**Hand-over after the customer visit: three-pole air circuit breaker, 2000 A**

A switchboard builder needs an incoming breaker for low-voltage boards, 20,000 a year. Cost matters, as in any mid-range product, but nobody forgives a breaker that fails to open.

**Electrical:** 2000 A per pole, 690 V, 50 Hz, on boards with a 50 kA fault level. IEC 60947-2, 1000 V insulation, 8 kV impulse. Clearance at least 8 mm, creepage at least 14 mm. Eight changeover signals for open/closed, 10 A at 250 V, on 6.3 mm tabs.

**It must fit their racking cradle:**
- Poles 115 mm apart. Rear terminal faces 60 x 20 mm, centred 57 and 169 mm above the underside, each with two M10 holes side by side, 30 mm apart.
- A side rail on each flank, 8 mm high, its underside 115 mm up, 379 mm over both.
- Compartment 420 wide, 330 high, 330 mm deep, with any handle folded.
- Two fitters lift it in: under 30 kg.

**Operation, all from the front, with the control supply dead:**
- Closing speed must not depend on the operator's hand. Preparing it by hand may take eight pulls at most, under 100 N each. Someone will lean on the handle with 250 N.
- Open and close by finger, under 50 N.
- Open, close and open again without preparing it in between. An opening command wins, even during closing. Holding the close command must never close it twice.
- Show open or closed, and ready or not.
- 8,000 operations.

It stands upright in a dry indoor switch room, behind the customer's front cover. Trip unit, release coils and charging motor are ordered separately, so leave them room.

**Design reasoning**

Axes: x to the right, y rearward from the body's front face, z up from the underside; mm.

## A fault tries to blow the contacts open

I design for 55 kA, a tenth over the board's level. With a peak factor of 2.2 that is 121 kA. Repulsion at a contact point is about 10⁻⁷ · I² · 3.3, so one contact would need 4.8 kN to stay shut. Eight parallel fingers carry 15 kA each and need about 75 N each.

Each finger's spring gives 50 N: 9.2 N/mm over 5.5 mm. The rest comes from the current. The finger pivots only 29 below its tip, so the magnetic force on its tail and braids presses the tip on, by an estimated 120 N.

| Section, one pole | mm² | A/mm² at 2000 A |
|---|---|---|
| Terminal 60 x 20, less its holes | 870 | 2.3 |
| Eight fingers 6 x 14 | 672 | 3.0 |
| Forty braids of 16 mm² | 640 | 3.1 |

A ninth finger makes first and breaks last, so the arc burns tungsten-copper instead of silver. The arc climbs a copper horn into a chute, where twelve steel plates cut it into thirteen short arcs.

The same peak throws a pole's vertical conductors forward with 2·10⁻⁷ · I² · ln(102/10), about 7 kN. I estimate that 5 kN reaches the links. In the closed position their line passes only 5 from the pole shaft's axis, so 5 kN makes 25 N m on the shaft. The bearings take the rest.

## Closing without relying on the hand

| Choice | Alternative | Why it loses |
|---|---|---|
| Springs charged in several pulls | One pull | 100 N x 0.15 m x 58° gives 15 J; closing takes 30 J |
| Cams rising over 261° | Crank over 180° | Peak near 17 N m, or about 130 N at the hand with friction |
| Opening latch behind a reducing pawl | Half-moon directly on the trip member | About 430 N on its edge; at friction 0.3 the button needs 54 N |
| Resin body in two halves | Steel box, 3 thick | About 13 kg against 8 kg; on a pessimistic sum the breaker reaches 31 kg, and it still needs insulating |

Two nested closing springs give 68 N/mm together. They go from 500 to 2070 N over 23 mm, which is 30 J. When the contacts touch, they give the toggle an estimated 45 N m, against 34 needed with friction 0.1. Springs a fifth weaker would give 36, and a stall there leaves the contacts arcing.

About 7 J ends up in the contact and opening springs. After a closure without current, an estimated 14 J is left for two TPU saddle buffers. They may give only 3 mm, or the drive pin strikes the toggle's roller, so the bar they land on must stand about 9.6 kN. That is 4.8 kN at 31 from each side plate, or 150 N m. At 15 thick the bar sees some 450 N/mm², and its core yields at about 600; at 12, like the other bars, it would see 890.

The springs put at most 50 N m on the drive lever. The rollers start 3 off the cams, so the lever swings its 44° in the last 235° of the rise, and the shaft needs 9.4 N m, or about 11 with friction. At a hand radius of 150 that is 73 N, or about 80 N with the handle's return spring. After the first, each pull gains three teeth of 15°. The seventh takes the cams over their crest to 326°, and the springs turn them on to 328°. There the rollers stand just past the crest, and the springs try to turn the cams on. A pin on one cam rests on the closing pawl. A gap in the driven ratchet lets further pulls idle.

## Opening must always win

The drive lever pushes a toggle 5° past centre but isn't pinned to it. The toggle stands on a trip member that rocks on the main shaft. When that is released, the toggle folds round the drive pin and the contacts open, wherever the cams are.

The trip member presses on the opening pawl's roller with about 430 N (an estimated 20 N m over 46 mm). The thrust passes 9.7 from the pawl's pivot, and the half-moon stands about 65 away, so it sees 64 N. At the same friction that costs some 8 N at the button, and with the springs about 20 N.

ON works through a small link. The interlock lifts that link once the breaker has closed, and it can't drop back until ON is released. Hence one closure per command.

## Three insulated chambers at 115 pitch

Each chamber is 86 wide at the split, which leaves 29 for a double wall between poles. A one-piece body is out: the chambers' only large opening is at the top, and the window frames and sills inside would trap a core drawn that way. I split it at y 123. The rear partitions plug 8 into the front ones up to z 256, so up to there no straight gap joins the poles.

The mechanism is a steel frame 97 wide in front of the body. Four of the eight M8 housing bolts end in long nuts that also take its feet.

## Materials and processes at 20,000 a year

| Pieces | Material | Process, and what it asks |
|---|---|---|
| Body halves | SMC | Compression moulded; walls about 4 to 4.5, draft 0.5° |
| Cages, terminal holders, chutes | BMC | Compression moulded; holders round their terminals |
| Side plates, top plate | S355 | Stamped, zinc plated; bend reliefs at the feet |
| Cams, ratchets, pawls, drive levers, toggle links | 16MnCr5 | Fine-blanked, case-hardened; flat profiles |
| Hardened pins | 16MnCr5 | Headed or turned, hardened, ground |
| Pole shaft and cranks | S355 | Turned bar, blanked cranks, welded in a jig |
| Terminals; fingers | Copper | Sawn and machined; blanked |
| Bearing brackets, side catches | Zinc | Die cast |
| Liners, main bushes | Sintered bronze | Pressed, oil-soaked |
| Buttons, flags, latch levers, grip | PBT, PA6 | Injection moulded |
| Springs | Spring steel | Coiled; closing pair shot peened |

Bought: microswitches, three HK0608 needle bearings, dowels, inserts, screws, clips and braid.

## Order of assembly

1. Build the mechanism on its right side plate, lay in the welded pole shaft, and close it with top and left plates.
2. Fit nuts and inserts in the front half; screw on the mechanism.
3. Weld each finger's braids, then add the sprung cage. Slide each moving pole in from behind and pin its links while the body is open.
4. Screw the fixed contacts into the rear half. Bolt the halves together.
5. Lower in the chutes; add the wired switch block.

## Check against the brief

| Target | Verdict |
|---|---|
| 2000 A | 3.1 A/mm² at most; temperature rise to be tested |
| 50 kA | To be tested to IEC 60947-2 at 690 V, with a trip unit fitted |
| Clearance 8, creepage 14 | Met: about 12 and 15 at the upper holder's screws; 8 kV and 1000 V insulation to be tested |
| Eight signals | Met: eight 16 A changeover switches, 24 tabs |
| Cradle and terminals | Terminals met: drawn to the given sizes; faces stand 1 proud. Rails missed: 379 over the rear half, but 378 over the metal catches, which must grow 0.5 each; toward the rear, draft takes up to 0.8 off the width and height of both, so the rails must be made parallel; the buyer must say if the gap from y 46 to 123 suits the cradle |
| 420 x 330 x 330 | Met: 380 wide, 300 high, 292 deep; the handle sweeps about 105 further out in use |
| Under 30 kg | Met on estimate: 22 kg, or 26 kg on a pessimistic sum |
| Eight pulls, 100 N | Met by calculation: seven, about 80 N |
| 250 N on the handle | To be tested: 1.3 kN on the stop, 28 from the shaft |
| Buttons under 50 N | Met by calculation: OFF about 20 N; ON about 28 N, with an estimated 125 N on its half-moon |
| Closing independent of the hand; open-close-open; opening wins; one closure per command | Met by the linkage; that it closes and opens fully is to be tested |
| Indication | Not yet: two flags turn 20°, but their legends must still be added to the model |
| 8,000 operations | Missed until the closing buffers are stiffer, as below; then to be tested |
| Room for accessories | Not shown: there are bays at the foot, coil seats on top, a dog slot in the shaft, but I need the parts' sizes, and the trip unit's current sensors have no place yet |
| Cost | Not costed; to be done before release |

Weak spots, all still open:
- **The closing buffers are too soft.** Within their 3 mm they must take about 14 J, at 9.6 kN, but their shape and TPU are worked out for 8 J at 5.5 kN. Before release I must find a grade 1.75 times as stiff, or a stiffer shape, and prove it in closures without current. The model still has the 8 J buffers.
- **The braids flex tightly,** on an estimated radius of 10 to 16. They need fine annealed strands, whose size and bending strain I must settle first; then the endurance test decides.
- **No overcurrent protection** until the trip unit is fitted, and no touch protection without the customer's cover. I must ask the buyer to keep it dead until both are on.

design.py (build123d, millimetres) builds the pieces and their assembly, and ends with product, the parts list, where each made piece names the folder of its shop programs. Its other words: bodies: what moves as one, the first standing still; joins: how the copies of a body hold; joints: a tree, each at 0 in the pose drawn; after: joints that move first; stops: copies that meet at the end of a range; loops: pins that close a linkage; followers: pushed along until they touch; springs: their two ends; order: each copy with the way it comes from, and how far; show: about six seconds of the product at work; along: threaded on before the wire is fixed; bends: pressed aside as the other moves; yearly: how many are made in a year; spec: the ratings, loads, sizes and flows of such a product; turn: leaves its place by turning; tools: tool points with their payload; harnesses: wires and cables with their ends, holds and runs, cut to length. Part 1 of 6:

FILE: design.py
"""Three-pole air circuit breaker, 2000 A: stored-energy mechanism on its insulating body, closed and discharged."""

from math import acos, atan2, cos, degrees, dist, radians, sin, tan

from build123d import *


def polar(centre, radius, angle):
    return centre[0] + radius * cos(radians(angle)), centre[1] + radius * sin(radians(angle))


def bearing(a, b):
    return degrees(atan2(b[1] - a[1], b[0] - a[0]))


def swung(point, centre, angle):
    return polar(centre, dist(centre, point), bearing(centre, point) + angle)


def meet(a, radius_a, b, radius_b, side=1):
    """Where two links from a and b meet, left (1) or right (-1) of the line from a to b."""
    span = dist(a, b)
    return polar(a, radius_a, bearing(a, b) + side * degrees(acos((radius_a**2 + span**2 - radius_b**2) / (2 * radius_a * span))))


# ---- Fits
RUN = 0.06  # a running pin is so much under its hole
TIGHT = 0.03  # a pressed pin is so much over it; holes for bought dowels are reamed so much under
PLAY = 0.2  # side play between levers
ROOT, ROOT_PLAY = 0.5, 0.4  # radius at the shoulders of hardened pieces, and the side play that clears it
DRAFT, CORNER = 0.5, 0.8  # of mouldings and castings: degrees, and the radius of their inside corners
SIDES = (-1, 1)
COARSE = {4: 0.7, 5: 0.8, 6: 1, 8: 1.25, 10: 1.5}  # pitches of the threads

# ---- Insulating body. Pairs are (x, z), fields (x0, x1, z0, z1) on the right side or from a pole's middle; y runs from the front face to the rear.
PITCH = 115
POLES = (-PITCH, 0, PITCH)
HEIGHT, DEPTH, SPLIT = 300, 167, 123
TOP_HALF, FOOT_HALF, WAIST_HALF = 190, 177, 169.5
WALL, INNER_WALL = 4.5, 4
CHAMBER_HALF, REBATE_HALF, REBATE_Z = 43, 46.5, 293
LEDGE_Z, LEDGE_T, LEDGE_DEPTH, WELL_REAR = 288, 5, 19, 153
FLANGE_Z, RAIL_Z, RUNNER = 253, (115, 123), (160, 166, 0, 3)
TOP_BOLTS = [(s * 174, 287) for s in SIDES]
FOOT_BOLTS = [(s * 164.5, 13) for s in SIDES]
FEET = [(s * PITCH / 2, z) for s in SIDES for z in (18, 218)]  # the mechanism's screws, in line with four of the bolts
BOLT_SEAT, BOLT_WASHER, NUT_SEAT, NUT_WASHER, NUT_FLOOR = 143, 1, 33, 0.8, 8
BOLT_SLEEVE = (10.5, 8.5)  # outside, inside: it takes the long bolts' preload off the resin
BOLT_HOLE, BOLT_COUNTERBORE, NUT_POCKET, CORNER_POST = 9.2, 14.6, 13.7, (152, 161, 2, 25)
INSERTS = {4: (6.5, 8), 5: (9, 10), 8: (11, 14)}  # thread: outside, length
TIE_NUT, TIE_THREADS = (13, 36), ((6, 13, 10), (8, 17, 14))  # across flats, long; size, drilled and tapped depth at its front and rear
CHUTE_NUT, NUT_SLOT, NUT_RIB, NUT_GRIP = (16, 12, 6), 7, 3, 0.15  # wide, long, high; the slot for its screw; the ribs that grip it, and by how much at the floor
SIDE_CORE_X, PARTITION_CORES = PITCH + CHAMBER_HALF + INNER_WALL, [(28, 115), (119, 208), (228, 252)]  # the double walls
LAP_DEEP, LAP_Z, LAP_WALL = 8, (3, 256), 2.5  # the rear partitions plug into the front ones, round the bolts

# ---- Front housing
FRONT_OUTLINE = [(FOOT_HALF, 0, 2), (178, 109), (179.5, 110), (179.5, 127), (183, 130), (183, 151), (178.5, 161), (FOOT_HALF, 186), (WAIST_HALF, 186.5),
                 (WAIST_HALF, FLANGE_Z, 3), (TOP_HALF, FLANGE_Z), (TOP_HALF, HEIGHT)]
LIP, LIP_Y = (184, 189.3, 240.5, FLANGE_Z + 3), (22, 100)  # carrying lip
FRONT_NUT_Z, NUT_BOSS_HALF, NUT_BOSS_Z = 272, 13, 260
LABEL_FIELD, FIELD_DEEP, EAR_PILOT = (47, 185, 261, 271), 1.5, (PITCH / 2, 250)
SPARE_INSERTS, SPARE_SINK = [(-PITCH / 2, 287), (-174, 267)], 4
AUX_SCREWS = [(56, 264), (174, 267)]
RECESS_DEEP, MIDDLE_RECESS, BAND_RECESS = 5, (-47, 47, 150, 184), (144, 147, 122, 128)
POCKET_DEEP, SHAFT_POCKETS = 12, [(160, 170.5, 158.5, 181), (60, 72.5, 160, 181.5)]
FORKED_POCKET = [(77, 160), (105.5, 160), (105.5, 188), (99.5, 188), (99.5, 181.5), (83, 181.5), (83, 188), (77, 188)]
TOGGLE_RECESS, TOGGLE_RECESS_DEEP = (-27, 27, 128, 152), 14
CRANK_SLOT_DEEP, CRANK_SLOT_Z, CRANK_SLOT_HALF, PIN_PASS_HALF, PIN_PASS_Z = 22, (105, 183), 7.5, 10.5, (118.5, 134, 147)
SCOOP, SCOOP_PAD, SCOOP_BAND = (68, 160, 85, 120), (6, 96), (75, 155.5, 116, 128.5)  # a pad in each end: wide, top
SCOOP_SECTION = [(-2, 70), (0.5, 95, 14), (10, 107, 12), (10, 117.5), (-2, 118)]  # (y, z)
BAY, BAY_DEEP, BAY_TOP = [(68, 5, 2), (153.5, 5), (153.5, 25, 9), (171, 25), (171, 61), (146, 61, 8), (146, 72.5), (68, 72.5, 2)], 42.5, 72.5
BAY_NOTCHES, BAY_NOTCH_DEEP, BAY_PILOTS, COVER_PILOT = [(168, 180, 52, 60), (168, 180, 34.5, 39.5)], 12, [(-120, 41), (145, 18)], (157, 71)
SHELF = [(-155, 22), (-144, 22), (-144, 28), (-77, 28), (-77, 13), (-67, 13), (-67, 31), (-155, 31)]
SHELF_SLOT, SHELF_SLOT_DEEP, SHELF_PILOTS, PILOT_DEEP = (-140, -135.5, 26, 33), 20, [(-149, 26.5), (-72.5, 18)], 10
WIRE_DUCT = [(-173, 40), (-158, 40), (-158, 22), (-153, 22), (-153, 44, 2), (-160, 44), (-160, 51, 2), (-173, 51)]
MOUNT_D, MOUNT_DEEP = 13.5, 60
FRONT_CORES = [(POCKET_DEEP + INNER_WALL, 173, 134, 182), (WALL, 178, 134, 152), (25, 171, 79, 130), (50, 174, 79, 130), (48, 173, 24, 75),
               (NUT_SEAT - 14, 185.5, FLANGE_Z + WALL, 273.5)]  # floor, outer x, z0, z1
FACE_CORES = [(77, 115), (119, 146), (188, 208), (228, 244)]  # the partitions' cores go deeper where nothing is sunk in the front
TIE_CORES, TIE_FLOOR = [(7, 24), (212, 224)], 14  # those round the bolts end so far behind the tie nuts
HEAD_CORE, BOLT_CORE, LOW_CORE_X, CORE_FLOORS = (50.5, 64.5, 260, 295.5), (165.5, 185.5, 277, 295.5), 64, (POCKET_DEEP + INNER_WALL, 18)
NECK_CORE = HEAD_CORE[2], REBATE_Z - INNER_WALL

# ---- Rear housing
REAR_OUTLINE = [(FOOT_HALF, 0, 2), (179, RAIL_Z[0]), (189.5, RAIL_Z[0]), (189.5, RAIL_Z[1]), (183, RAIL_Z[1] + 1), (182.5, 148), (179, 154), (177.5, 237.5), (TOP_HALF, 237.5), (TOP_HALF, HEIGHT)]
KEY_SLOT = [(180, 223), (167, 223), (167, 219), (159.5, 219), (159.5, 226), (152.5, 226), (152.5, 232), (159.5, 232), (159.5, 235.5), (168, 235.5), (168, 232.5), (180, 232.5)]
KEY_SLOT_Y, LIFTING_X, LIFTING_NOTCH = 139, 178.5, (154, 257.5, 8)  # the notch: y, z, radius
LOCATING_LIP, LOCATING_LONG = (WAIST_HALF + PLAY, FOOT_HALF, 198, 237), 5.5
ROOF_Z, LEDGE_PAD, REAR_NUT = 280, (-10, 10, 283, 287.5), (138, 267)  # the nut: y, z
TONGUE_HALF, TONGUE_Y, TONGUE_Z, TONGUE_HOLE = 14.5, 125, 247, 10.5
WELL_GUIDES = [(128, 38, 38, 259, 269), (134, 38, 32, 215, 240)]  # front, inner x, the same on the outer walls, z0, z1
FRAME_Y, FRAME_SPANS = 149, [(127, 210), (34, 79)]  # inner face and heights of the window frames
UPPER_Z, LOWER_Z = 169, 57  # middles of windows and terminals
UPPER_WINDOW, LOWER_WINDOW, WINDOW_HIGH, WINDOW_SHIFT = 88, 80, 30, 1.5
UPPER_SCREWS, THROUGH_INSERT = [(0, 199), (-30, 139.5), (30, 139.5)], 10.5
RIM_HALF, RIM_HIGH, RIM_T = 39, 27, 3  # the upper windows' inner rim, which the holder covers
LOWER_SEAT = (80.6, 30.6)  # the lower windows' inside
BACK_POCKET_Y, LOW_POCKET, HIGH_POCKET_X, HIGH_POCKET_Z = 156, (-17, 17, 130.5, 145.5), (13, 44.5, 54), (193, 207)
CLIP_MOUTH, CLIP_SLIT, DIMPLE_D = (-10.5, 10.5, 20, 30), (-8, 8, 23, 27), 6
PARTING_GROOVE, CREEPAGE_GROOVES, GROOVE_Z = (55.2, 59.8), [(45.5, 49.5, 201), (64.5, 68.5, 201), (161, 164, 191.5), (169.3, 172.3, 191.5)], (24, 88, 130)
GROOVE_MOUTH = (42, 47.5, HIGH_POCKET_Z[0], CREEPAGE_GROOVES[0][2])  # the inner grooves run out into the high pockets
REAR_CORES = [(160, 173.5, 24, 186), (160, 178.5, 119, 147), (BOLT_SEAT - NUT_FLOOR, 185.5, 279, 295.5), (141, 185.5, 242, 276),
              (DEPTH - WALL, 174, 243, 275), (151, 168.5, 190, 215), (135, 168.5, 219, 238)]  # floor, outer x, z0, z1

# ---- Side catches
CATCH_X, CATCH_OUT, CATCH_RAIL, CATCH_DEEP, CATCH_PLATE = 162, 179, 189, 10, 4
CATCH_SCREWS = [(168.5, 111.5), (168.5, 73)]
CATCH_SEAT = 2 * CATCH_SCREWS[0][0] - CATCH_X
CATCH_LONG, CATCH_Z, CATCH_TAB_TOP = 45.5, (66, 129), 124
CATCH_FLANK = [(0, CATCH_Z[0]), (11.5, CATCH_Z[0]), (22, 78), (22, 94, 3), (CATCH_LONG, 109), (CATCH_LONG, CATCH_Z[1]), (0, CATCH_Z[1])]  # (y, z)

# ---- Mechanism frame. Pairs are (y, z); every pivot lies along x.
PLATE = 3
INSIDE, OUTSIDE = 45.5, 48.5  # faces of the side plates
BEND = 2.5
FRONT, DECK_Z, FOOT_X = -119, 211, 68
FOOT_SPANS, FOOT_WINDOW, CHIN = ((8, 145), (190, 229)), (56, 96, 117), (-59, 25)  # heights of the feet; x, z0, z1 of the window in the long one; the step in the lower edge
HOOKS, FLAG_NOTCH = (-112, -12), (-113, 145, 161)  # where the top plate lies between the side plates' hooks; y, z0, z1
SPARE_HOLES = {6.6: [(-51, 19.5)], 5: [(-32, 97), (-92.5, 176.5)], 3: [(-24.5, 85), (-92, 184), (-14, 57)]}  # for the accessories
SPARE_SLOTS, LUG_WINDOW = [((-29, 186.5), (-21, 186.5), 6), ((-25, 140), (-25, 143), 10)], (-113.5, -98.5, 200, 207.5)
EARTH_SCREW = (-25, 29)
MAIN = (-51, 79)
POLE_SHAFT = (-11, 167)
SPINDLE = (-103, 79)
ANCHOR_BAR, LOW_BAR, STOP_BAR = (-106, 139), (-104.5, 39), (-16, 119)
CLOSING_PIVOT, OPENING_PIVOT, FLAG_PIVOT = (-71, 125), (-81, 165), (-70, 152)
OPENING_LATCH, CLOSING_LATCH = (-25, 199), (-84, 190)
BUTTON_ROD, ROD_COLLAR = (-108, 180), 7
KEEPER_SCREW, KEEPER_T, LOCK_WASHER = (-33, 165), 5, 0.6
HANDLE_STOP, HANDLE_PEG, HOLDING_PEG = (-49, 51), (-19, 131), (-115, 67)
BAR_D, MAIN_D, POLE_D, LATCH_D, JOURNAL_D, STUB_D, BUSH_D = 12, 12, 20, 10, 5, 10, 18
LOW_BAR_D = 15  # the closing buffers land on it with up to 9.6 kN
BUSH_LONG, BUSH_TIGHT, BUSH_FLANGE = 4.7, 0.08, (25, 9, 3)  # the flange: across, radius of its corners, thick
BUSH_EDGE, PUNCH_LAND = 0.6, 0.2  # its chamfer ends in a flat, so that the punch has no feather edge
STUD_HEAD, HOLLOW_TAIL = 0.8, (3.5, 3)  # height of the riveted heads; the hole in the closing stud's: diameter, deep
KEYWAY, DOG_SLOT = (4, 2), (5, 6)  # wide, deep; the cams and ratchets have tongues for keys
SPACER_THREAD, ANCHOR_THREAD, RIVET_D = (8, 10), (6, 8), 8  # size and length of the bars' threads; the tails of stub spindles and post
FOOT_WASHER, BAR_WASHER, RIVET_WASHER, WIDE_WASHER, WASHER_6, NUT_6 = 1.5, 2, 0.5, 1.2, 1.6, 5.2  # their heights
POST_D, POST_THREAD = 10, (5, 14, 11)  # M5, drilled and tapped so deep
SLEEVE = (15, 12.6)  # outside, inside
POST, POST_TOP, CAP_Z, CAP_FLATS = (0, -68), 257, (239, 269.5), 30  # (x, y) of the coil post
CAP_BAND, CAP_TAPER, CAP_NECK, CAP_MOUTH, CAP_SEAT = 3, (10, 35), 15, 17, 3  # under the band the flats slope in: so far down, degrees
COIL_SEATS, COIL_D = [(-26, -42), (26, -42), (26, -93.5)], 25  # the top plate's sizes are (x, y)
DECK_HOLES = {8: [(-34.5, -16), (17.5, -16)], 6: [(-39.5, -107.5), (43.5, -73.5)], 3: [(-9, -94.5), (72, -71.5), (79, -89)]}
DECK_WINDOWS = [(-23.5, -14, -110.5, -98), (0.5, 10, -110.5, -98), (-7, 7, -37, -28)]
DECK_HATCH = [(49.5, -52, 1.5), (68, -52, 1.5), (68, -67, 1.5), (64, -67, 1.5), (64, -85, 1.5), (49.5, -85, 1.5)]
DECK_NOTCH = [(-OUTSIDE, -74), (-23, -79.5, 1.5), (-23, -85.5, 1.5), (-36, -87), (-OUTSIDE, -96)]
WING = [(OUTSIDE, -97, 1.5), (85, -97, 2), (85, -32, 2), (OUTSIDE, -32, 1.5)]
BRACKET_T, BRACKET_Z, BRACKET_HALF, BRACKET_BACK = 4, (25, 71), 18.5, 44  # spring bracket
BRACKET_SCREW_Z, STRAP_WIDE, STRAP_T = (35, 65), 13, 2
BRACKET_SCREWS = [(s * PITCH / 2, z) for s in SIDES for z in BRACKET_SCREW_Z]

# ---- Layers: the x of each lever's inner face, and its thickness
TRIP_T = 8
UPPER_X, LOWER_X, LINK_T = 4.5, 8, 3
RESET_X, OPENING_X = 13.5, 20
LEVER_X, LEVER_T, BUFFER_X = 20, 6, 8.4
CAM_X, CAM_T = 28.5, 6
PAWL_X, PAWL_T = 37, 4
STUD_COLLAR, STUB_HEAD = PAWL_X + PAWL_T + ROOT_PLAY, OUTSIDE + RIVET_WASHER
FLAG_CAM_T, SHAFT_CLIP_X = 2.5, CAM_X + CAM_T + 1.1
INTERLOCK_X, INTERLOCK_T = 30, 2
FLAG_CRANK_XS, FORK_X = (-34.5, 25.5), (PAWL_X, 39.6)
GRIP_X, GRIP_WIDE, ARM_X, ARM_T, OUTER_RATCHET_X = 57, 22, 58, 4, 62.5
PAWL_MID, DRIVE_PAWL_MID, INTERLOCK_MID = PAWL_X + PAWL_T / 2, OUTER_RATCHET_X + 3, INTERLOCK_X + INTERLOCK_T / 2
HANDLE_SPRING_X, CLOSING_SPRING_X, HOLDING_SPRING_X = (OUTSIDE + GRIP_X) / 2, 6 - PAWL_X, PAWL_MID - 0.7
KEYWAY_END = OUTER_RATCHET_X + PAWL_T + 1
SHAFT_END, COUPLING = 52, (17, 79.5, 99)  # left end of the main shaft; its head: across, from, to

# ---- Travels
HANDLE_SWING, CHARGED, LEVER_SWING, LEVER_CHARGED, TRIP_SWING, POLE_SWING, FLAG_SWING, LATCH_SWING = 58, 328, 44, 41.8, 22, 50, 20, 24
BUTTON_TRAVEL = 5

# ---- Toggle and opening latch
UPPER_LINK, TOGGLE_ANGLE, CRANK = 66, 25, 30
KNEE = polar(SPINDLE, UPPER_LINK, TOGGLE_ANGLE)  # 5 degrees past centre
CRANK_PIN = polar(POLE_SHAFT, CRANK, -63)
LOWER_LINK = dist(KNEE, CRANK_PIN)
PIN_D, STUD_D, STUD_LONG, ROLLER_D, ROLLER_LONG = 8, 6, 15, 10, 8.5
TRACK_D, NEEDLE_TIGHT = 14, 0.015  # the rollers of the cams and of the opening pawl run on needle bearings, in N6 bores
OVER = 0.1  # an eye that a pressed pin passes through is so much over its size
OPENING_PAWL_T, TIP_R = 2, 0.5
LINK_ROLLER = polar(SPINDLE, 33, TOGGLE_ANGLE + 11)
PAWL_ROLLER, PAWL_THRUST = polar(MAIN, 83, 99), -47  # the trip member bears on it from this side, 9.7 off the pawl's pivot
PAWL_PIN = (-111, 159)
PAWL_CLIP_XS = [x for left, right in ((-UPPER_X - OPENING_PAWL_T, UPPER_X + OPENING_PAWL_T), (INTERLOCK_X, INTERLOCK_X + INTERLOCK_T)) for x in (left - PLAY - 0.75, right + PLAY)]
LATCH_CLEAR = 0.6  # between a pawl's tip and the flat that lets it pass
TRIP_RESET, PAWL_RESET = 0.6, 1.2  # degrees that the trip member and the opening and closing pawls fall back past their latched places, so that the half-moons are free to snap in

# ---- Stored energy
BARREL_D = 12
DRIVE_PIN = meet(SPINDLE, 37, LINK_ROLLER, (BARREL_D + ROLLER_D) / 2 + 2.6)  # it takes the toggle over centre, and stays off the roller while the buffers give
CAM_ROLLER = polar(SPINDLE, 37, 24)
FINGER_D, FINGER_LOBE = 10, 8.5
SADDLE_T, SADDLE_WRAP, SADDLE_EAR = 8, 50, 3  # of the closing buffers: between finger and bar; degrees round the bar each way; radius of the ears
SADDLE_CORES = [(3.5, 11, -35), (3, 10.5, 35)]  # core holes beside the line of thrust: diameter, distance from the finger, degrees
FINGER = meet(SPINDLE, 48, LOW_BAR, (FINGER_D + LOW_BAR_D) / 2 + SADDLE_T)
BUFFER_PIN = polar(FINGER, 11, 85)
SEAT = (33, 40)
GUIDE_FLANGE, CAP_FLANGE, FLANGE_D = 13, 30, 33  # spring seats, from the seat pin and from the finger
CAM_PIN = polar(MAIN, 34, 148 - CHARGED)
CAM_FLANK = [(13.5, 130), (13.5, 78), (20, 24), (26.5, -30), (33, -85), (39, -135), (44.5, -183), (42.1, -192)]  # radius, angle: dwell, rise, crest and nose
CAM_BLENDS = {0: 3, 1: 20, -2: 5, -1: 2}  # radii at the dwell's ends, the crest and the nose
RATCHET_TIP, RATCHET_ROOT, RATCHET_PITCH, LAST_TOOTH = 34, 31, 15, 240
TOOTH_LAND, TOOTH_FOOT, NOSE_R, LOST_MOTION, HOLDING_TOOTH = 3, 10, 1, 2, 219  # degrees from a tooth's face; the pawls' noses; of the handle; the tooth under the holding pawl
STROKE, STROKES = 3 * RATCHET_PITCH, 7  # the handle swings 13 degrees more: each pawl drops in with 4 or more to spare
DRIVE_PAWL, PAWL_STUD_D = polar(MAIN, 49, 120), 7
ROD_D, PILOT_D, CHARGE_TRAVEL, LOCK_HOLE, LOCK_D = 8, 16, 24, 20, 3  # of the spring cartridge; the hole counts from the finger
FORK_HORN, GUIDE_HEAD, GUIDE_LONG, FLANGE_T = 6, 18, 79, 4  # the notches reach so far past the middles of their pins
GUIDE_LOCK, CAP_LONG, CAP_BORE = round(dist(SEAT, swung(FINGER, SPINDLE, LEVER_CHARGED)), 1) - LOCK_HOLE, 72, 59
GRIP_HUB, GRIP_WALL, GRIP_BOSSES, GRIP_SCREWS = 44, 2.5, (17, 7.5), [(-114.5, 191), (-110, 150)]  # bosses of the shaft and of the screws
GRIP_OUTLINE = [(*MAIN, GRIP_HUB), (-80, 176, -24), (-114, 243, 5), (-116, 243, 5), (-64, 192, 60), (-101, 138, 20)]
GRIP_RIB_T, GRIP_RIBS = 1.5, (164, 178, 204, 225)  # their heights: the last stands above the arm, the others lie on it
FLAG_CAM_R, FEELER_R = 39, 3
FEELER = meet(MAIN, FLAG_CAM_R + FEELER_R, FLAG_PIVOT, 42)

# ---- Springs: wire, outside, active coils, free length, fitted length
PEG_D, EYE_R, EYE_D = 4, 3, 2  # their loops hang in the necks of pegs and bars, where they are opened to fit, or in the eyes of levers
LOOP_GAP = 0.3  # the loops of the stouter wire hold its end coils so far off
PAWL_SPRING_LONG = dist(PAWL_PIN, BUTTON_ROD) - (PEG_D + ROD_COLLAR) / 2
CLOSING_PEG = polar(ANCHOR_BAR, PAWL_SPRING_LONG + (BAR_D + PEG_D) / 2, 20)
INTERLOCK_TAIL = polar(ANCHOR_BAR, 29, 15)
HOLDING_TAIL = (-116, 105)
DRIVE_TAIL = polar(DRIVE_PAWL, 14, 105)
ARM_PEG = polar(DRIVE_TAIL, PAWL_SPRING_LONG + PEG_D / 2 + EYE_R, 169)
LATCH_ARM, LATCH_NOSE, LATCH_HUB, LATCH_BLEND = 12, 2, 15, 4
LATCH_BORE, LATCH_EYE, LATCH_PIN, TRIP_PIN_ANGLE, CLOSE_PIN_ANGLE = LATCH_D + 0.3, 1.5, 3, 45, -15
PADDLE, PADDLE_WIDE = (22, 3), 9.5  # long, thick
TRIP_FINGER = polar(OPENING_LATCH, LATCH_ARM, -90 - LATCH_SWING / 2)
CLOSE_FINGER = polar(CLOSING_LATCH, LATCH_ARM, 90 + LATCH_SWING / 2)
CLOSE_TAIL = polar(CLOSING_LATCH, LATCH_ARM, -90 + LATCH_SWING / 2)
CLOSE_STOP = (-63, DECK_Z - LATCH_NOSE)
CLOSING_SPRING = (5.3, 35.2, 6.5, 82, dist(SEAT, FINGER) - GUIDE_FLANGE - CAP_FLANGE)
INNER_SPRING = (3.6, 23.6, 10, *CLOSING_SPRING[3:])  # nested in it and wound the other way: together 500 to 2070 N, 30 J; at the start of the wipe they give the toggle 45 N m, where with friction it needs 34
OPENING_SPRING = (1.8, 12, 28, 66, dist(CRANK_PIN, ANCHOR_BAR) - (PIN_D + BAR_D) / 2)
RESET_SPRING = (0.9, 8, 16, 23, dist(SPINDLE, DRIVE_PIN) - PIN_D)
PAWL_SPRING = (0.5, 6, 7, 12, PAWL_SPRING_LONG)
RELATCH_SPRING = (0.9, 8, 6, 10.4, PAWL_SPRING_LONG - 2 * LOOP_GAP)  # drags the opening or closing pawl back past its half-moon
INTERLOCK_SPRING = (0.7, 6, 10, 15, dist(ANCHOR_BAR, INTERLOCK_TAIL) - BAR_D / 2 - EYE_R)
HOLDING_SPRING = (0.9, 6, 20, 24.4, dist(HOLDING_PEG, HOLDING_TAIL) - PEG_D / 2 - EYE_R - 2 * LOOP_GAP)
LATCH_SPRING = (0.7, 6, 42, 40, dist(TRIP_FINGER, CLOSE_TAIL) - 2 * LATCH_NOSE)
HANDLE_SPRING = (0.9, 7.8, 37, 44, dist(HANDLE_PEG, DRIVE_PAWL) - (PEG_D + STUD_D) / 2)

# ---- Buttons and flags
BUTTON_X, BUTTON_Z, BUTTON_FACE = (16, 42.5), (181, 206.5), -123
BUTTON_SEAM, BUTTON_BACK, BUTTON_LUG, BUTTON_PAD_Z = -118, -112, (-113.3, -107), (195.5, 198)
WEB_T, OUTER_WEB, OUTER_WEB_T = 2.5, 33, 3.8
SPRING_PIN_X, SPRING_PIN = 11.5, (1.4, 4, 22)  # a tongue behind the wing: thick, high, long
BUTTON_SPRING = (0.5, 5.5, 18, 38, CLOSING_LATCH[0] - LATCH_D / 2 - BUTTON_SEAM)
LATCH_LEVER_WIDE = OUTER_WEB - BUTTON_X[0] - WEB_T - 2 * PLAY
TRIP_LEVER_XS, CLOSE_LEVER_X = (-29, 23), (OUTER_WEB + BUTTON_X[0] + WEB_T) / 2  # their middles
CRADLE_LEVER_X, CRADLE_LEVER_WIDE, CRADLE_PEG, CRADLE_PEG_D, CRADLE_PEG_END = -40.5, 8, polar(OPENING_LATCH, 15, 182), 4.5, -55
OPENING_MOON = (bearing(OPENING_LATCH, OPENING_PIVOT) - LATCH_SWING, (-8, 8), (*TRIP_LEVER_XS, CRADLE_LEVER_X), TRIP_PIN_ANGLE)  # where the flat looks (at the pawl's pivot once it is turned), its span, the levers, their pins
CLOSING_MOON = (bearing(CLOSING_LATCH, CLOSING_PIVOT) + LATCH_SWING, (-PAWL_X - PAWL_T - 1, 1 - PAWL_X), [CLOSE_LEVER_X], CLOSE_PIN_ANGLE)
FLAG_X, FLAG_SEAM, FLAG_R, FLAG_ARC = (12, 44.5), 41.5, 48, (154, 193)

# ---- Closing interlock and anti-pump link
PUMP_PIVOT, PUMP_PIN, PUMP_HUB, PUMP_T, PUMP_TOE, PUMP_SPRING_Z = (-113, 193), (3, 20), 8, 3, 7, 199
PUMP_LIFT, PUMP_GAP = 14, 0.6  # degrees, while the breaker is closed; the room in which its nose drops in before the close lever
PUMP_HEEL, PUMP_BALL = (swung((y, BUTTON_ROD[1] + (JOURNAL_D + PUMP_T) / 2), PUMP_PIVOT, PUMP_LIFT) for y in (PUMP_PIVOT[0], BUTTON_ROD[0] + 0.5))  # the ends of its sole
INTERLOCK_NOSE_R, INTERLOCK_SWING = 2, 18
INTERLOCK_NOSE = (-100, PUMP_BALL[1] - PUMP_T / 2 - INTERLOCK_NOSE_R)
PUMP_SPRING = (0.3, 4, 5, 10, PUMP_PIVOT[0] - PUMP_T / 2 - BUTTON_FACE - WEB_T)
READY_X, READY_HUB, READY_SWING = (8, 19, 22, 28.5), 13, 9  # where its hub begins, its web begins and ends, and hub and pegs end
READY_NOSE = swung(INTERLOCK_NOSE, OPENING_PIVOT, READY_SWING)
READY_TAIL = (OPENING_LATCH[0] - PADDLE[0] + 0.5, OPENING_LATCH[1] + PADDLE[1] / 2 - INTERLOCK_NOSE_R)
READY_EYE, READY_MID = polar(ANCHOR_BAR, BAR_D / 2 + PAWL_SPRING_LONG + EYE_R, 68), sum(READY_X[1:3]) / 2

# ---- Pole shaft
CRANK_T, CRANK_HUB = 5, 15
LINK_PIN, LINK_OUTSIDE = polar(POLE_SHAFT, 45, -18), CRANK_T / 2 + PLAY + LINK_T
CLIP_WAY = 65  # the link pins and their clips are reached in a straight line from this side, while the housing is open
SHAFT_X, END_D = (-155.5, 167.5), 18
BEARING_X, BEARING_WIDE, BEARING_Z, BEARING_FRONT, BEARING_WALL = 139, 26, (153, 179.5, 200.5), -25.5, 2.4
BEARING_CHIN = (-15, 158)  # y where its lower edge leaves the bottom, z where it meets the front
BEARING_BORE, BEARING_BARREL, GREASE_HOLE = 22, 27.5, (3, 135)  # the hole: diameter, bearing
BEARING_SCREWS, SPIGOT_D, SPIGOT_END, SPIGOT_THREAD = (160, 191), 10, 17, (5, 12, 10)  # it is screwed on from inside
BEARING_CORES = [(6.5, 10.2, 155.8, 159.5), (1, 10.2, 175, 178.7)]  # in its back
LINER_LONG, LINER_FLANGE, LINER_TOP, END_FLOAT = 11, 2, 20, 0.8
LINER_OUTLINE = [(-14.5, -7), (-4, -13), (14, -13), (14, LINER_TOP), (-5, LINER_TOP), (-14.5, 11)]  # from the shaft's middle
FLAG_PEG, INTERLOCK_LEAD = polar(POLE_SHAFT, 19, 230), -15
INTERLOCK_PEG = swung(FLAG_PEG, POLE_SHAFT, INTERLOCK_LEAD)
END_LEVER_X, END_GAP, END_HUB = 159, 2.5, 10.5  # two plates, with the link between them
END_SEAT, END_FLAT, END_THREAD = 12, 5, (6, 16, 13)  # their seat on the shaft, with a flat and a tapped hole
END_PIN = polar(POLE_SHAFT, CRANK, 225)

# ---- Poles
BAR_WIDE, BAR_THICK, TERMINAL_END, TERMINAL_HOLES = 60, 20, DEPTH + 1, 30
TERMINAL_THREAD, KEY_D = (10, 22, 18), 9  # M10, drilled and tapped so deep; the hole that keys the bar in its holder
CONTACT_Y, PAD_T, TIP_T = 122, 3, 2.5
LOWER_FRONT = 103
HOLDER_T, HOLDER_HALF, COLLAR_LONG = 5, 42.4, 8
CANOPY_Z, CANOPY_HOLE = (211, 214.7), 10  # the upper holder shuts the well behind the chute; the horn's screws and their key pass through it
BED_X, BED_Z, BED_T, BED_FRONT, STOP_TOP = (24.5, 29.5), 7, 4, 106, 33  # the lower holder's legs and their soles, the slab under the bar, its end; the stops before it
CAGE_PIVOT, CAGE_PIN, FINGER_PIVOT = (119, 57), (72, 145), (112.5, 140)
POLE_PIN_D, POLE_PIN_LONG = 10, 80  # hardened, of cage and fingers: should their seats let them go, the chamber's walls keep them in
SCREEN_HALF = 41.7  # cage and chute span the chamber
CAGE_INSIDE, CAGE_LEG_X, CAGE_WALL, CAGE_FOOT, APRON_T = 28.5, (30, 37), (84, 90), 45.5, 3.5
CAGE_RIBS, CAGE_RIB, CAGE_LUG_XS = (131, 162), (6, 14), [(6, 13), (CAGE_LEG_X[0], SCREEN_HALF)]  # heights; thick, deep; the lugs beside the middle one
CAGE_CHEEK = [(*FINGER_PIVOT, 12), (CAGE_WALL[0] + 4, 170, 4), (CAGE_WALL[0] + 4, 116, 4)]
CAGE_LEG = [(*CAGE_PIVOT, 11), (*meet(CAGE_PIVOT, 44, FINGER_PIVOT, 45, -1), -31), *CAGE_CHEEK[:2], (CAGE_WALL[0] + 4, CAGE_FOOT + 4, 4)]
CAGE_HOLES = [(CAGE_PIVOT, POLE_PIN_D + OVER), (FINGER_PIVOT, POLE_PIN_D - TIGHT), (CAGE_PIN, PIN_D - TIGHT)]
HOOD_FRONT, HOOD_Z = 63, (180, 190.5)
HOOD_R = dist(CAGE_PIVOT, (CAGE_WALL[0], HOOD_Z[1]))  # the hood is round about the cage's pivot
SILL_Y, SILL_Z = CAGE_WALL[0] - 0.8, (47, 52)
FINGERS, FINGER_T, FINGER_PITCH, FINGER_DEEP, FINGER_TAIL, FINGER_HORN = 8, 6, 6.3, 14, 112, 16
FINGER_XS = [k * FINGER_PITCH for k in range(-FINGERS // 2, FINGERS // 2 + 1) if k]  # the arcing finger stands in their middle
FINGER_BACK = CONTACT_Y - TIP_T - FINGER_DEEP
BRAID, BRAID_AMPS = "16 mm2 flex braid, bare, copper-brown", 50  # 5.7 across
BRAID_LEANS = (35, 25)  # its ends are pressed solid and cut aslant, so that it always bows forward: degrees on the terminal and on the finger
BRAID_LONGS = (46.5, 47.5, 49.5, 51.5, 54)  # free, from the front row to the rear: each still bows at its widest span
BRAID_ROWS = [(106.5 + 8 * k, 106 + 9 * k) for k in range(len(BRAID_LONGS))]  # y of the welds on the terminal and on the finger: fanned, the bows nest over the whole travel
FINGER_SOLE = BRAID_ROWS[0][1] - 3.5, BRAID_ROWS[-1][1] + 4.5
SOLE_RISE, FINGER_TOE, FINGER_INSTEP = 8, 4, 10  # degrees: the rear braids flex most, and so are the longest; heights of the foot over the last one, and where it carries three
WIPE, ARC_WIPE = 6.5, 8  # degrees of the main fingers (3.3 mm at their tips) and of the arcing finger, which so makes first and breaks last
CAGE_LEDGE = swung((FINGER_SOLE[0] + 2, FINGER_TAIL + 2), FINGER_PIVOT, -WIPE)[0] - 2
ARC_Z, HORN_T, HORN_Y = 191, 3, CONTACT_Y + 2
HORN_FOOT, HORN_TOP, HORN_HOLE = (25, 18.5), (12, 31), 5.5  # half width and length of each leg
HORN_SCREWS, HORN_THREAD = [(s * 19, 136.5) for s in SIDES], (5, 13, 10)  # (x, y); M5, drilled and tapped so deep
CONTACT_SPRING_Z, SPRING_SINK = UPPER_Z, 2
CONTACT_SPRING = (1, 5.8, 10, 23, FINGER_BACK - CAGE_WALL[1] + SPRING_SINK)  # 50 N on each tip
BUFFERS, BUFFER, BUFFER_Y, BUFFER_SINK = [(s * 35.5, 127.5) for s in SIDES], (12, 4, 17.5), 22.8, 6  # before each cage: diameter, bore and length; floor and depth of their seats

# ---- Arc chutes, deep in the wells
CHUTE_Y, CHUTE_Z, CHUTE_HALF, CHUTE_ROOM, CHUTE_WALL = (47, 121), (197, 256), 37.5, 32, 3
CHUTE_SCREW_Y, CHUTE_TAB, CHUTE_PEG, CHUTE_SHIFT = 34, (12, 27, 5), (10, 129), 7  # tab: half width, front, thickness; peg: diameter, end; it goes in so far forward
CHUTE_SEAT_Y, CHUTE_NUT_Z = CHUTE_SCREW_Y + CHUTE_NUT[1] / 2, TONGUE_Z - 11
SKIRT_R, SKIRT_END, CHUTE_BACK = HOOD_R + 1, HOOD_FRONT + 2, TONGUE_Y - 0.3  # the skirt's underside follows the cage's hood
SPLITTERS, SPLITTER_T, SPLITTER_PITCH, SPLITTER_Z, SPLITTER_EAR = 12, 1.5, 4.8, (200, 252), (34, 18)  # the ears: outer x, height
SPLITTER_NOTCH = [(-20, 200, 2), (-7, 214, 6), (1.5, 228, 3), (1.5, 236, 1.4), (4.5, 236, 1.4), (7, 214, 6), (20, 200, 2)]  # its slit lies left and right in turn
CHUTE_PLATE_YS = [sum(CHUTE_Y) / 2 + (k - (SPLITTERS + 1) / 2) * SPLITTER_PITCH for k in range(SPLITTERS + 2)]  # the first and the last are the runners
RUNNER_Z, FRONT_TOE, REAR_TOE = 218, (12, 23), (24, 9)  # the runners' toes slope at 45 degrees: wide, long
LID_T, LID_SLOT, LID_BOSS, LID_PILOT = 4, (3, 30, 5), 8, (2.9, 12)  # slots: from, to, wide
LID_SCREWS = [(s * CHUTE_HALF, (CHUTE_PLATE_YS[k] + CHUTE_PLATE_YS[k + 1]) / 2) for s in SIDES for k in (0, SPLITTERS)]

# ---- Auxiliary block
AUX_X, AUX_Z, AUX_FRONT, AUX_RIM, AUX_WALL = (62.5, 112, 161.5), (230, 284, 300), -54, 3.5, 2
AUX_SPANS = (AUX_X[0], AUX_X[1] - PLAY / 2), (AUX_X[1] + PLAY / 2, AUX_X[2])  # of the two cases
AUX_SHAFT, AUX_SHAFT_D, AUX_LIFT = (-26, 238), 10, 2  # the switches snap over within 1.2
AUX_PIN = polar(AUX_SHAFT, CRANK, 225)
AUX_EAR, AUX_EAR_R, AUX_CHANNEL, AUX_NOTCH = 3, 8, (10, 2.3, 20), (-44, -38)  # the screwdriver's channel: half height, proud, radius; the notch in the rim
AUX_RIBS, AUX_RIB_T, AUX_RIB_PROUD = (68, 80.5, 94, 104, 109.5), 1.8, (3, 1.8)  # of the left case's front; below the rim and on it
AUX_BLOCK, AUX_BLOCK_FRONT, AUX_WINDOW = (66, 111.2, 230.5, 252.5), -61, (92.5, 96, 232.5, 242)
AUX_APRON, AUX_FENCE_Z = (80, -20, 219.5), 251  # the left case reaches further down right of x and before y, to z; lower edge of the walls between the switches
AUX_CELL, AUX_DUCT, AUX_PITCH = 10.55, 9.8, 11.4
AUX_CELLS = [sum(span) / 2 + (k - 1.5) * AUX_PITCH for span in AUX_SPANS for k in range(4)]
AUX_CRANK_X, AUX_CRANK_HUB, AUX_CRANK_EYE = (AUX_X[2], 164.5, 167.5, 170), 15, 9  # where its hub begins, its arm begins and ends, and its eye ends
AUX_LINK_T, AUX_LINK_WIDE = 2, 10
AUX_LINK_X = AUX_CRANK_X[1] - PLAY - AUX_LINK_T
AUX_CAM, AUX_SEAT = (AUX_CELLS[0] - 3, AUX_CELLS[-1] + 3), AUX_CRANK_X[::2]  # the shaft's flats: under the plungers, and in the crank, where it is knurled
SWITCH, SWITCH_TAB = (27.8, 15.9, 10.3), (4.8, 0.5, 8)  # long, high, thick; wide, thick, long
SWITCH_HOLES, SWITCH_PLUNGER, SWITCH_FREE = [(-11.1, 5.15), (11.1, -5.15)], 6.3, 10.75
SWITCH_AT = (AUX_SHAFT[0] - SWITCH_PLUNGER, AUX_SHAFT[1] + AUX_SHAFT_D / 2 - AUX_LIFT + SWITCH_FREE)
AUX_SHELF, AUX_TABS, AUX_TAB = (275, 277.4), (-32, -23, -14), (6.3, 0.8, 10, 4)  # tabs: wide, thick, above and below the shelf
COVER_SCREW, SMALL_PILOT = (sum(AUX_SPANS[0]) / 2, sum(AUX_SHELF) / 2), (2.3, 7.5)  # for tapping screws of 2.9: diameter, deep
AUX_PLATE_Z, AUX_PLATE_T, AUX_PLATE_Y, AUX_PLATE_LEFT = 212, 2, (-45, -22), 87
AUX_POINTER = [(116, AUX_PLATE_Y[0], 3), (137.5, -122, 2), (142.5, -122, 2), (141, -44, 1.5), (151, -55, 2)]  # (x, y)
AUX_FLANGES = [(AUX_CELLS[k] + AUX_CELL / 2 + 0.1, y, z) for k, y, z in ((3, -28, 224.5), (7, -44, 236))]  # they lie in the cases' right walls: outer face, screw
AUX_FLANGE_WIDE = 12
SWITCH_RODS = [(SWITCH_AT[0] + u, SWITCH_AT[1] - v) for u, v in SWITCH_HOLES]
SWITCH_HOLE, LUG = 3.1, 0.5
COMMON_LUG, BREAK_LUG, MAKE_LUG, LUG_EYE = -9, 4.5, -1.5, 3  # the solder lugs, from the switch's middle; their eyes, from their tips
AUX_HATCH_Z, SWITCH_WAY = 260, [0, 3, -1]  # the cells are open at the back up to here, for the switches on their way in and for the soldering iron; the front housing shuts them

# ---- Leads of the switches
LEAD, LEAD_AMPS = "1 mm2 PTFE", 10  # 1.8 across
LEAD_LANE, LEAD_Z, LEAD_REAR = 3, 263, -5  # over the switch two pass so far beside the third, at this height; y where the common lead turns up
LEADS = {"break": (2, "grey", 48), "make": (4, "red", 31), "common": (1, "black", 48)}  # in the order of their tabs: figure of IEC 60947-1, colour, free length

# ---- Needle bearing HK 0608
NEEDLE_BEARING_BORE = 6  # shaft diameter, inside the needles
NEEDLE_BEARING_OD = 10  # outside diameter, once pressed in
NEEDLE_BEARING_L = 8  # width
NEEDLE_BEARING_NEEDLE = 1.5  # needle diameter
NEEDLE_BEARING_N = 12  # needles
NEEDLE_BEARING_WALL = 0.5  # cup wall


# ================================================================ Sketches and features
def profile(*corners):
    """A polygon through (u, v) or, with a rounded corner, (u, v, radius)."""
    points = [c[:2] for c in corners]
    turn = sum(a[0] * b[1] - a[1] * b[0] for a, b in zip(points, points[1:] + points[:1]))
    with BuildSketch() as sketch:
        Polygon(*(points if turn > 0 else points[::-1]), align=None)
        for u, v, radius in (c for c in corners if len(c) == 3):
            fillet(sketch.vertices().sort_by_distance((u, v, 0))[0], radius)
    return sketch.sketch


def lobes(*circles):
    """A lever's outline: tangents from circle to circle (u, v, radius), anticlockwise. A negative radius is a hollow, 0 a corner."""
    normals = [bearing(a, b) - degrees(acos(max(-1, min(1, round((a[2] - b[2]) / dist(a[:2], b[:2]), 9))))) for a, b in zip(circles, circles[1:] + circles[:1])]
    with BuildSketch() as sketch:
        with BuildLine():
            for k, here in enumerate(circles):
                after, start, end = circles[(k + 1) % len(circles)], normals[k - 1], normals[k]
                sweep_angle = (end - start) % 360 if here[2] > 0 else -((start - end) % 360)
                if here[2]:
                    ThreePointArc(*(polar(here, here[2], start + sweep_angle * share) for share in (0, 0.5, 1)))
                if dist(leave := polar(here, here[2], end), arrive := polar(after, after[2], end)) > 1e-4:
                    Line(leave, arrive)
        make_face()
    return sketch.sketch


def rect(u0, u1, v0, v1, radius=0):
    with BuildSketch() as sketch:
        with Locations(((u0 + u1) / 2, (v0 + v1) / 2)):
            RectangleRounded(abs(u1 - u0), abs(v1 - v0), radius) if radius else Rectangle(abs(u1 - u0), abs(v1 - v0))
    return sketch.sketch


def discs(diameter, *centres):
    with BuildSketch() as sketch:
        with Locations(*centres):
            Circle(diameter / 2)
    return sketch.sketch


def slot(a, b, wide):
    return lobes((*a, wide / 2), (*b, wide / 2))


def regular(across_flats, sides, *centres, turn=0):
    with BuildSketch() as sketch:
        with Locations(*centres):
            RegularPolygon(across_flats / 2, sides, major_radius=False, rotation=turn)
    return sketch.sketch


def field(s, x0, x1, z0, z1, radius=0):
    """A rectangle of the right side, on side s."""
    return rect(s * x0, s * x1, z0, z1, radius)


def handed(s, corners):
    """An outline of the right side, on side s."""
    return profile(*[(s * c[0], *c[1:]) for c in corners])


def each_pole(*sketches):
    return [Pos(c, 0) * sketch for c in POLES for sketch in sketches]


def both_sides(half):
    """The whole outline of which half is the right side, from the bottom up."""
    return profile(*half, *((-c[0], *c[1:]) for c in half[::-1]))


def keyed_bore():
    """The main shaft's hole, with a tongue for its keyway."""
    wide, deep = KEYWAY
    with BuildSketch() as sketch:
        with Locations(MAIN):
            Circle(MAIN_D / 2)
            with Locations((-MAIN_D / 2, 0)):
                RectangleRounded(2 * deep - PLAY, wide - RUN, 0.8, mode=Mode.SUBTRACT)
    return sketch.sketch


def blank(origin, outline, *holes):
    """The sketch of a flat piece, drawn in the side view and brought to its own pivot."""
    with BuildSketch() as sketch:
        with Locations((-origin[0], -origin[1])):
            add(outline)
            for hole in holes:
                add(hole, mode=Mode.SUBTRACT)
    return sketch.sketch


def stepped(start, *steps, bore=0, edge=0.3, roots=()):
    """Half the section of a round piece about z: from start, each step is (diameter, z where it ends); both ends are chamfered, and the shoulders at roots are rounded."""
    corners, z = [], start
    for diameter, end in steps:
        corners += [(diameter / 2, z), (diameter / 2, end)]
        z = end
    for at in roots:
        inner = min(corner for corner in corners if corner[1] == at)
        corners[corners.index(inner)] = (*inner, ROOT)
    if edge:
        corners = [(corners[0][0] - edge, start), (corners[0][0], start + edge), *corners[1:-1], (corners[-1][0], z - edge), (corners[-1][0] - edge, z)]
    return Plane.XZ * profile((bore / 2, start), *corners, (bore / 2, z))


def grooved(diameter, end, *grooves):
    """The steps of a pin up to end, with grooves (diameter, from, wide) in rising order."""
    return [step for floor, at, wide in grooves for step in ((diameter, at), (floor, at + wide))] + [(diameter, end)]


def drilled_hole(diameter, deep, tapped=0):
    """A blind hole from z = 0 down, ending in the drill's point; under a thread of the tapped length it has the core's size."""
    core = (diameter - COARSE[diameter] if tapped else diameter) / 2
    thread = [(diameter / 2, 0), (diameter / 2, -tapped), (core, -tapped)] if tapped else [(core, 0)]
    with BuildPart() as hole:
        revolve(Plane.XZ * profile((0, 0), *thread, (core, -deep), (0, -deep - core / tan(radians(59)))), Axis.Z)
    return hole.part

def drafted(plane, depth, *sketches, angle=DRAFT, floor=0):
    """Prisms from the plane along its normal, which narrow by the draft on their way; floor is the radius round their far end."""
    way = plane.z_dir * (1 if depth > 0 else -1)
    prisms = [Solid.extrude(plane * face, plane.z_dir * depth) for sketch in sketches for face in sketch.faces()]
    prisms = [p.draft([f for f in p.faces() if abs(f.normal_at().dot(way)) < 0.5], Plane(plane.origin, z_dir=way), angle) for p in prisms]
    return [p.fillet(floor, p.faces().sort_by(Axis(plane.origin, way))[-1].edges()) if floor else p for p in prisms]


def boss(y0, y1, *sketches, angle=DRAFT):
    """Adds drafted metal or resin from y0 to y1; the sketches are front views."""
    add(drafted(Plane.XZ.offset(-y0), y0 - y1, *sketches, angle=angle))


def pocket(y0, y1, *sketches, angle=DRAFT, floor=0):
    """Cuts drafted pockets, open at y0, with their floor at y1."""
    add(drafted(Plane.XZ.offset(-y0), y0 - y1, *sketches, angle=angle, floor=floor), mode=Mode.SUBTRACT)


def bore_y(y0, y1, *sketches):
    """Cuts parallel seats and pin holes from y0 to y1."""
    for sketch in sketches:
        extrude(Plane.XZ.offset(-y0) * sketch, y0 - y1, mode=Mode.SUBTRACT)


def trimmed(solids, side_view):
    """What the side view covers of the solids."""
    cutter = Solid.extrude(Plane.YZ.offset(-HEIGHT) * side_view.face(), (2 * HEIGHT, 0, 0))
    return [piece for solid in solids for piece in (solid & cutter).solids()]


def across(x0, x1, *sketches, mode=Mode.ADD):
    """Extrudes side views from x0 to x1."""
    for sketch in sketches:
        extrude(Plane.YZ.offset(x0) * sketch, x1 - x0, mode=mode)


# ================================================================ Insulating body: both halves are drawn along y from the split
def partition_cores(spans, wall=INNER_WALL, outer=None):
    return [field(s, CHAMBER_HALF + wall, outer or PITCH - CHAMBER_HALF - wall, *span, 2) for s in SIDES for span in spans]


def lip_reliefs():
    """The room behind the carrying lips."""
    return drafted(Plane.XZ.offset(-SPLIT), SPLIT - LIP_Y[1], *[field(s, LIP[0] - 1, TOP_HALF + 5, LIP[2] - 5, FLANGE_Z + 0.6) for s in SIDES])


def rear_notches():
    """Slots down the partitions' tops, and a notch under each locating lip."""
    plane, under = Plane.XZ.offset(-SPLIT), LOCATING_LIP[2] - 0.5
    return (drafted(plane, -35, *[field(s, PITCH / 2 - 3, PITCH / 2 + 3, HEAD_CORE[2], HEIGHT + 50) for s in SIDES])
            + drafted(plane, -WALL, *[field(s, WAIST_HALF + 0.5, TOP_HALF, under - 8.5, under) for s in SIDES]))


def catch_flank(s, outside):
    return trimmed(drafted(Plane.XZ, -CATCH_LONG, field(s, CATCH_SEAT, outside, *CATCH_Z)), profile(*CATCH_FLANK))


def corner_posts():
    """They keep the lowest bolts out of the outer chambers"""
    x0, x1, z0, z1 = CORNER_POST
    return [handed(s, [(x0, z0), (x1, z0), (x1, z1), (x0, z1, 6)]) for s in SIDES]


def scoops():
    """The hollows under the outer cranks."""
    (x0, x1, z0, z1), (pad, top) = SCOOP, SCOOP_PAD
    outline = [(x0 + pad, z0), (x1 - pad, z0), (x1 - pad, top), (x1, top), (x1, z1), (x0, z1), (x0, top), (x0 + pad, top)]
    return trimmed(drafted(Plane.XZ, -SCOOP_SECTION[2][0], *[handed(s, outline) for s in SIDES]), profile(*SCOOP_SECTION))


def crank_slots():
    """Each is wider where the link's pin passes."""
    half, wide, (low, high), (start, outer, middle) = CRANK_SLOT_HALF, PIN_PASS_HALF, CRANK_SLOT_Z, PIN_PASS_Z
    outlines = [Pos(c, 0) * both_sides([(half, low), (half, start), (wide, start), (wide, end), (half, end), (half, high - 5), (half - 4, high)]) for c, end in zip(POLES, (outer, middle, outer))]
    return drafted(Plane.XZ, -CRANK_SLOT_DEEP, *outlines)


def nut_slots(z, below, top, deep, ribbed=True):
    """A cross in each pole: the nut lies on z, and the slot for its screw runs from so far below it up to top.
    The nut slides in freely to the floor, so deep, where a rib on each side grips it."""
    taper = deep * tan(radians(DRAFT))
    slit, half, grip, middle = NUT_SLOT / 2, CHUTE_NUT[0] / 2 + taper + 2 * PLAY, (CHUTE_NUT[0] - NUT_GRIP) / 2 + taper, z + CHUTE_NUT[2] / 2
    under, over = z - taper, z + CHUTE_NUT[2] + taper + RUN
    rib = [(half, middle - NUT_RIB / 2), (grip, middle - NUT_RIB / 4), (grip, middle + NUT_RIB / 4), (half, middle + NUT_RIB / 2)] if ribbed else []
    return each_pole(both_sides([(slit, z - below), (slit, under), (half, under), *rib, (half, over), (slit, over), (slit, top)]))


def rear_nut_slots():
    plane, deep = Plane.XZ.offset(-DEPTH), DEPTH - REAR_NUT[0]
    sizes = REAR_NUT[1], INNER_WALL, LEDGE_Z, deep
    return drafted(plane, deep, *nut_slots(*sizes)) + drafted(plane, deep - CHUTE_NUT[1], *nut_slots(*sizes, ribbed=False))
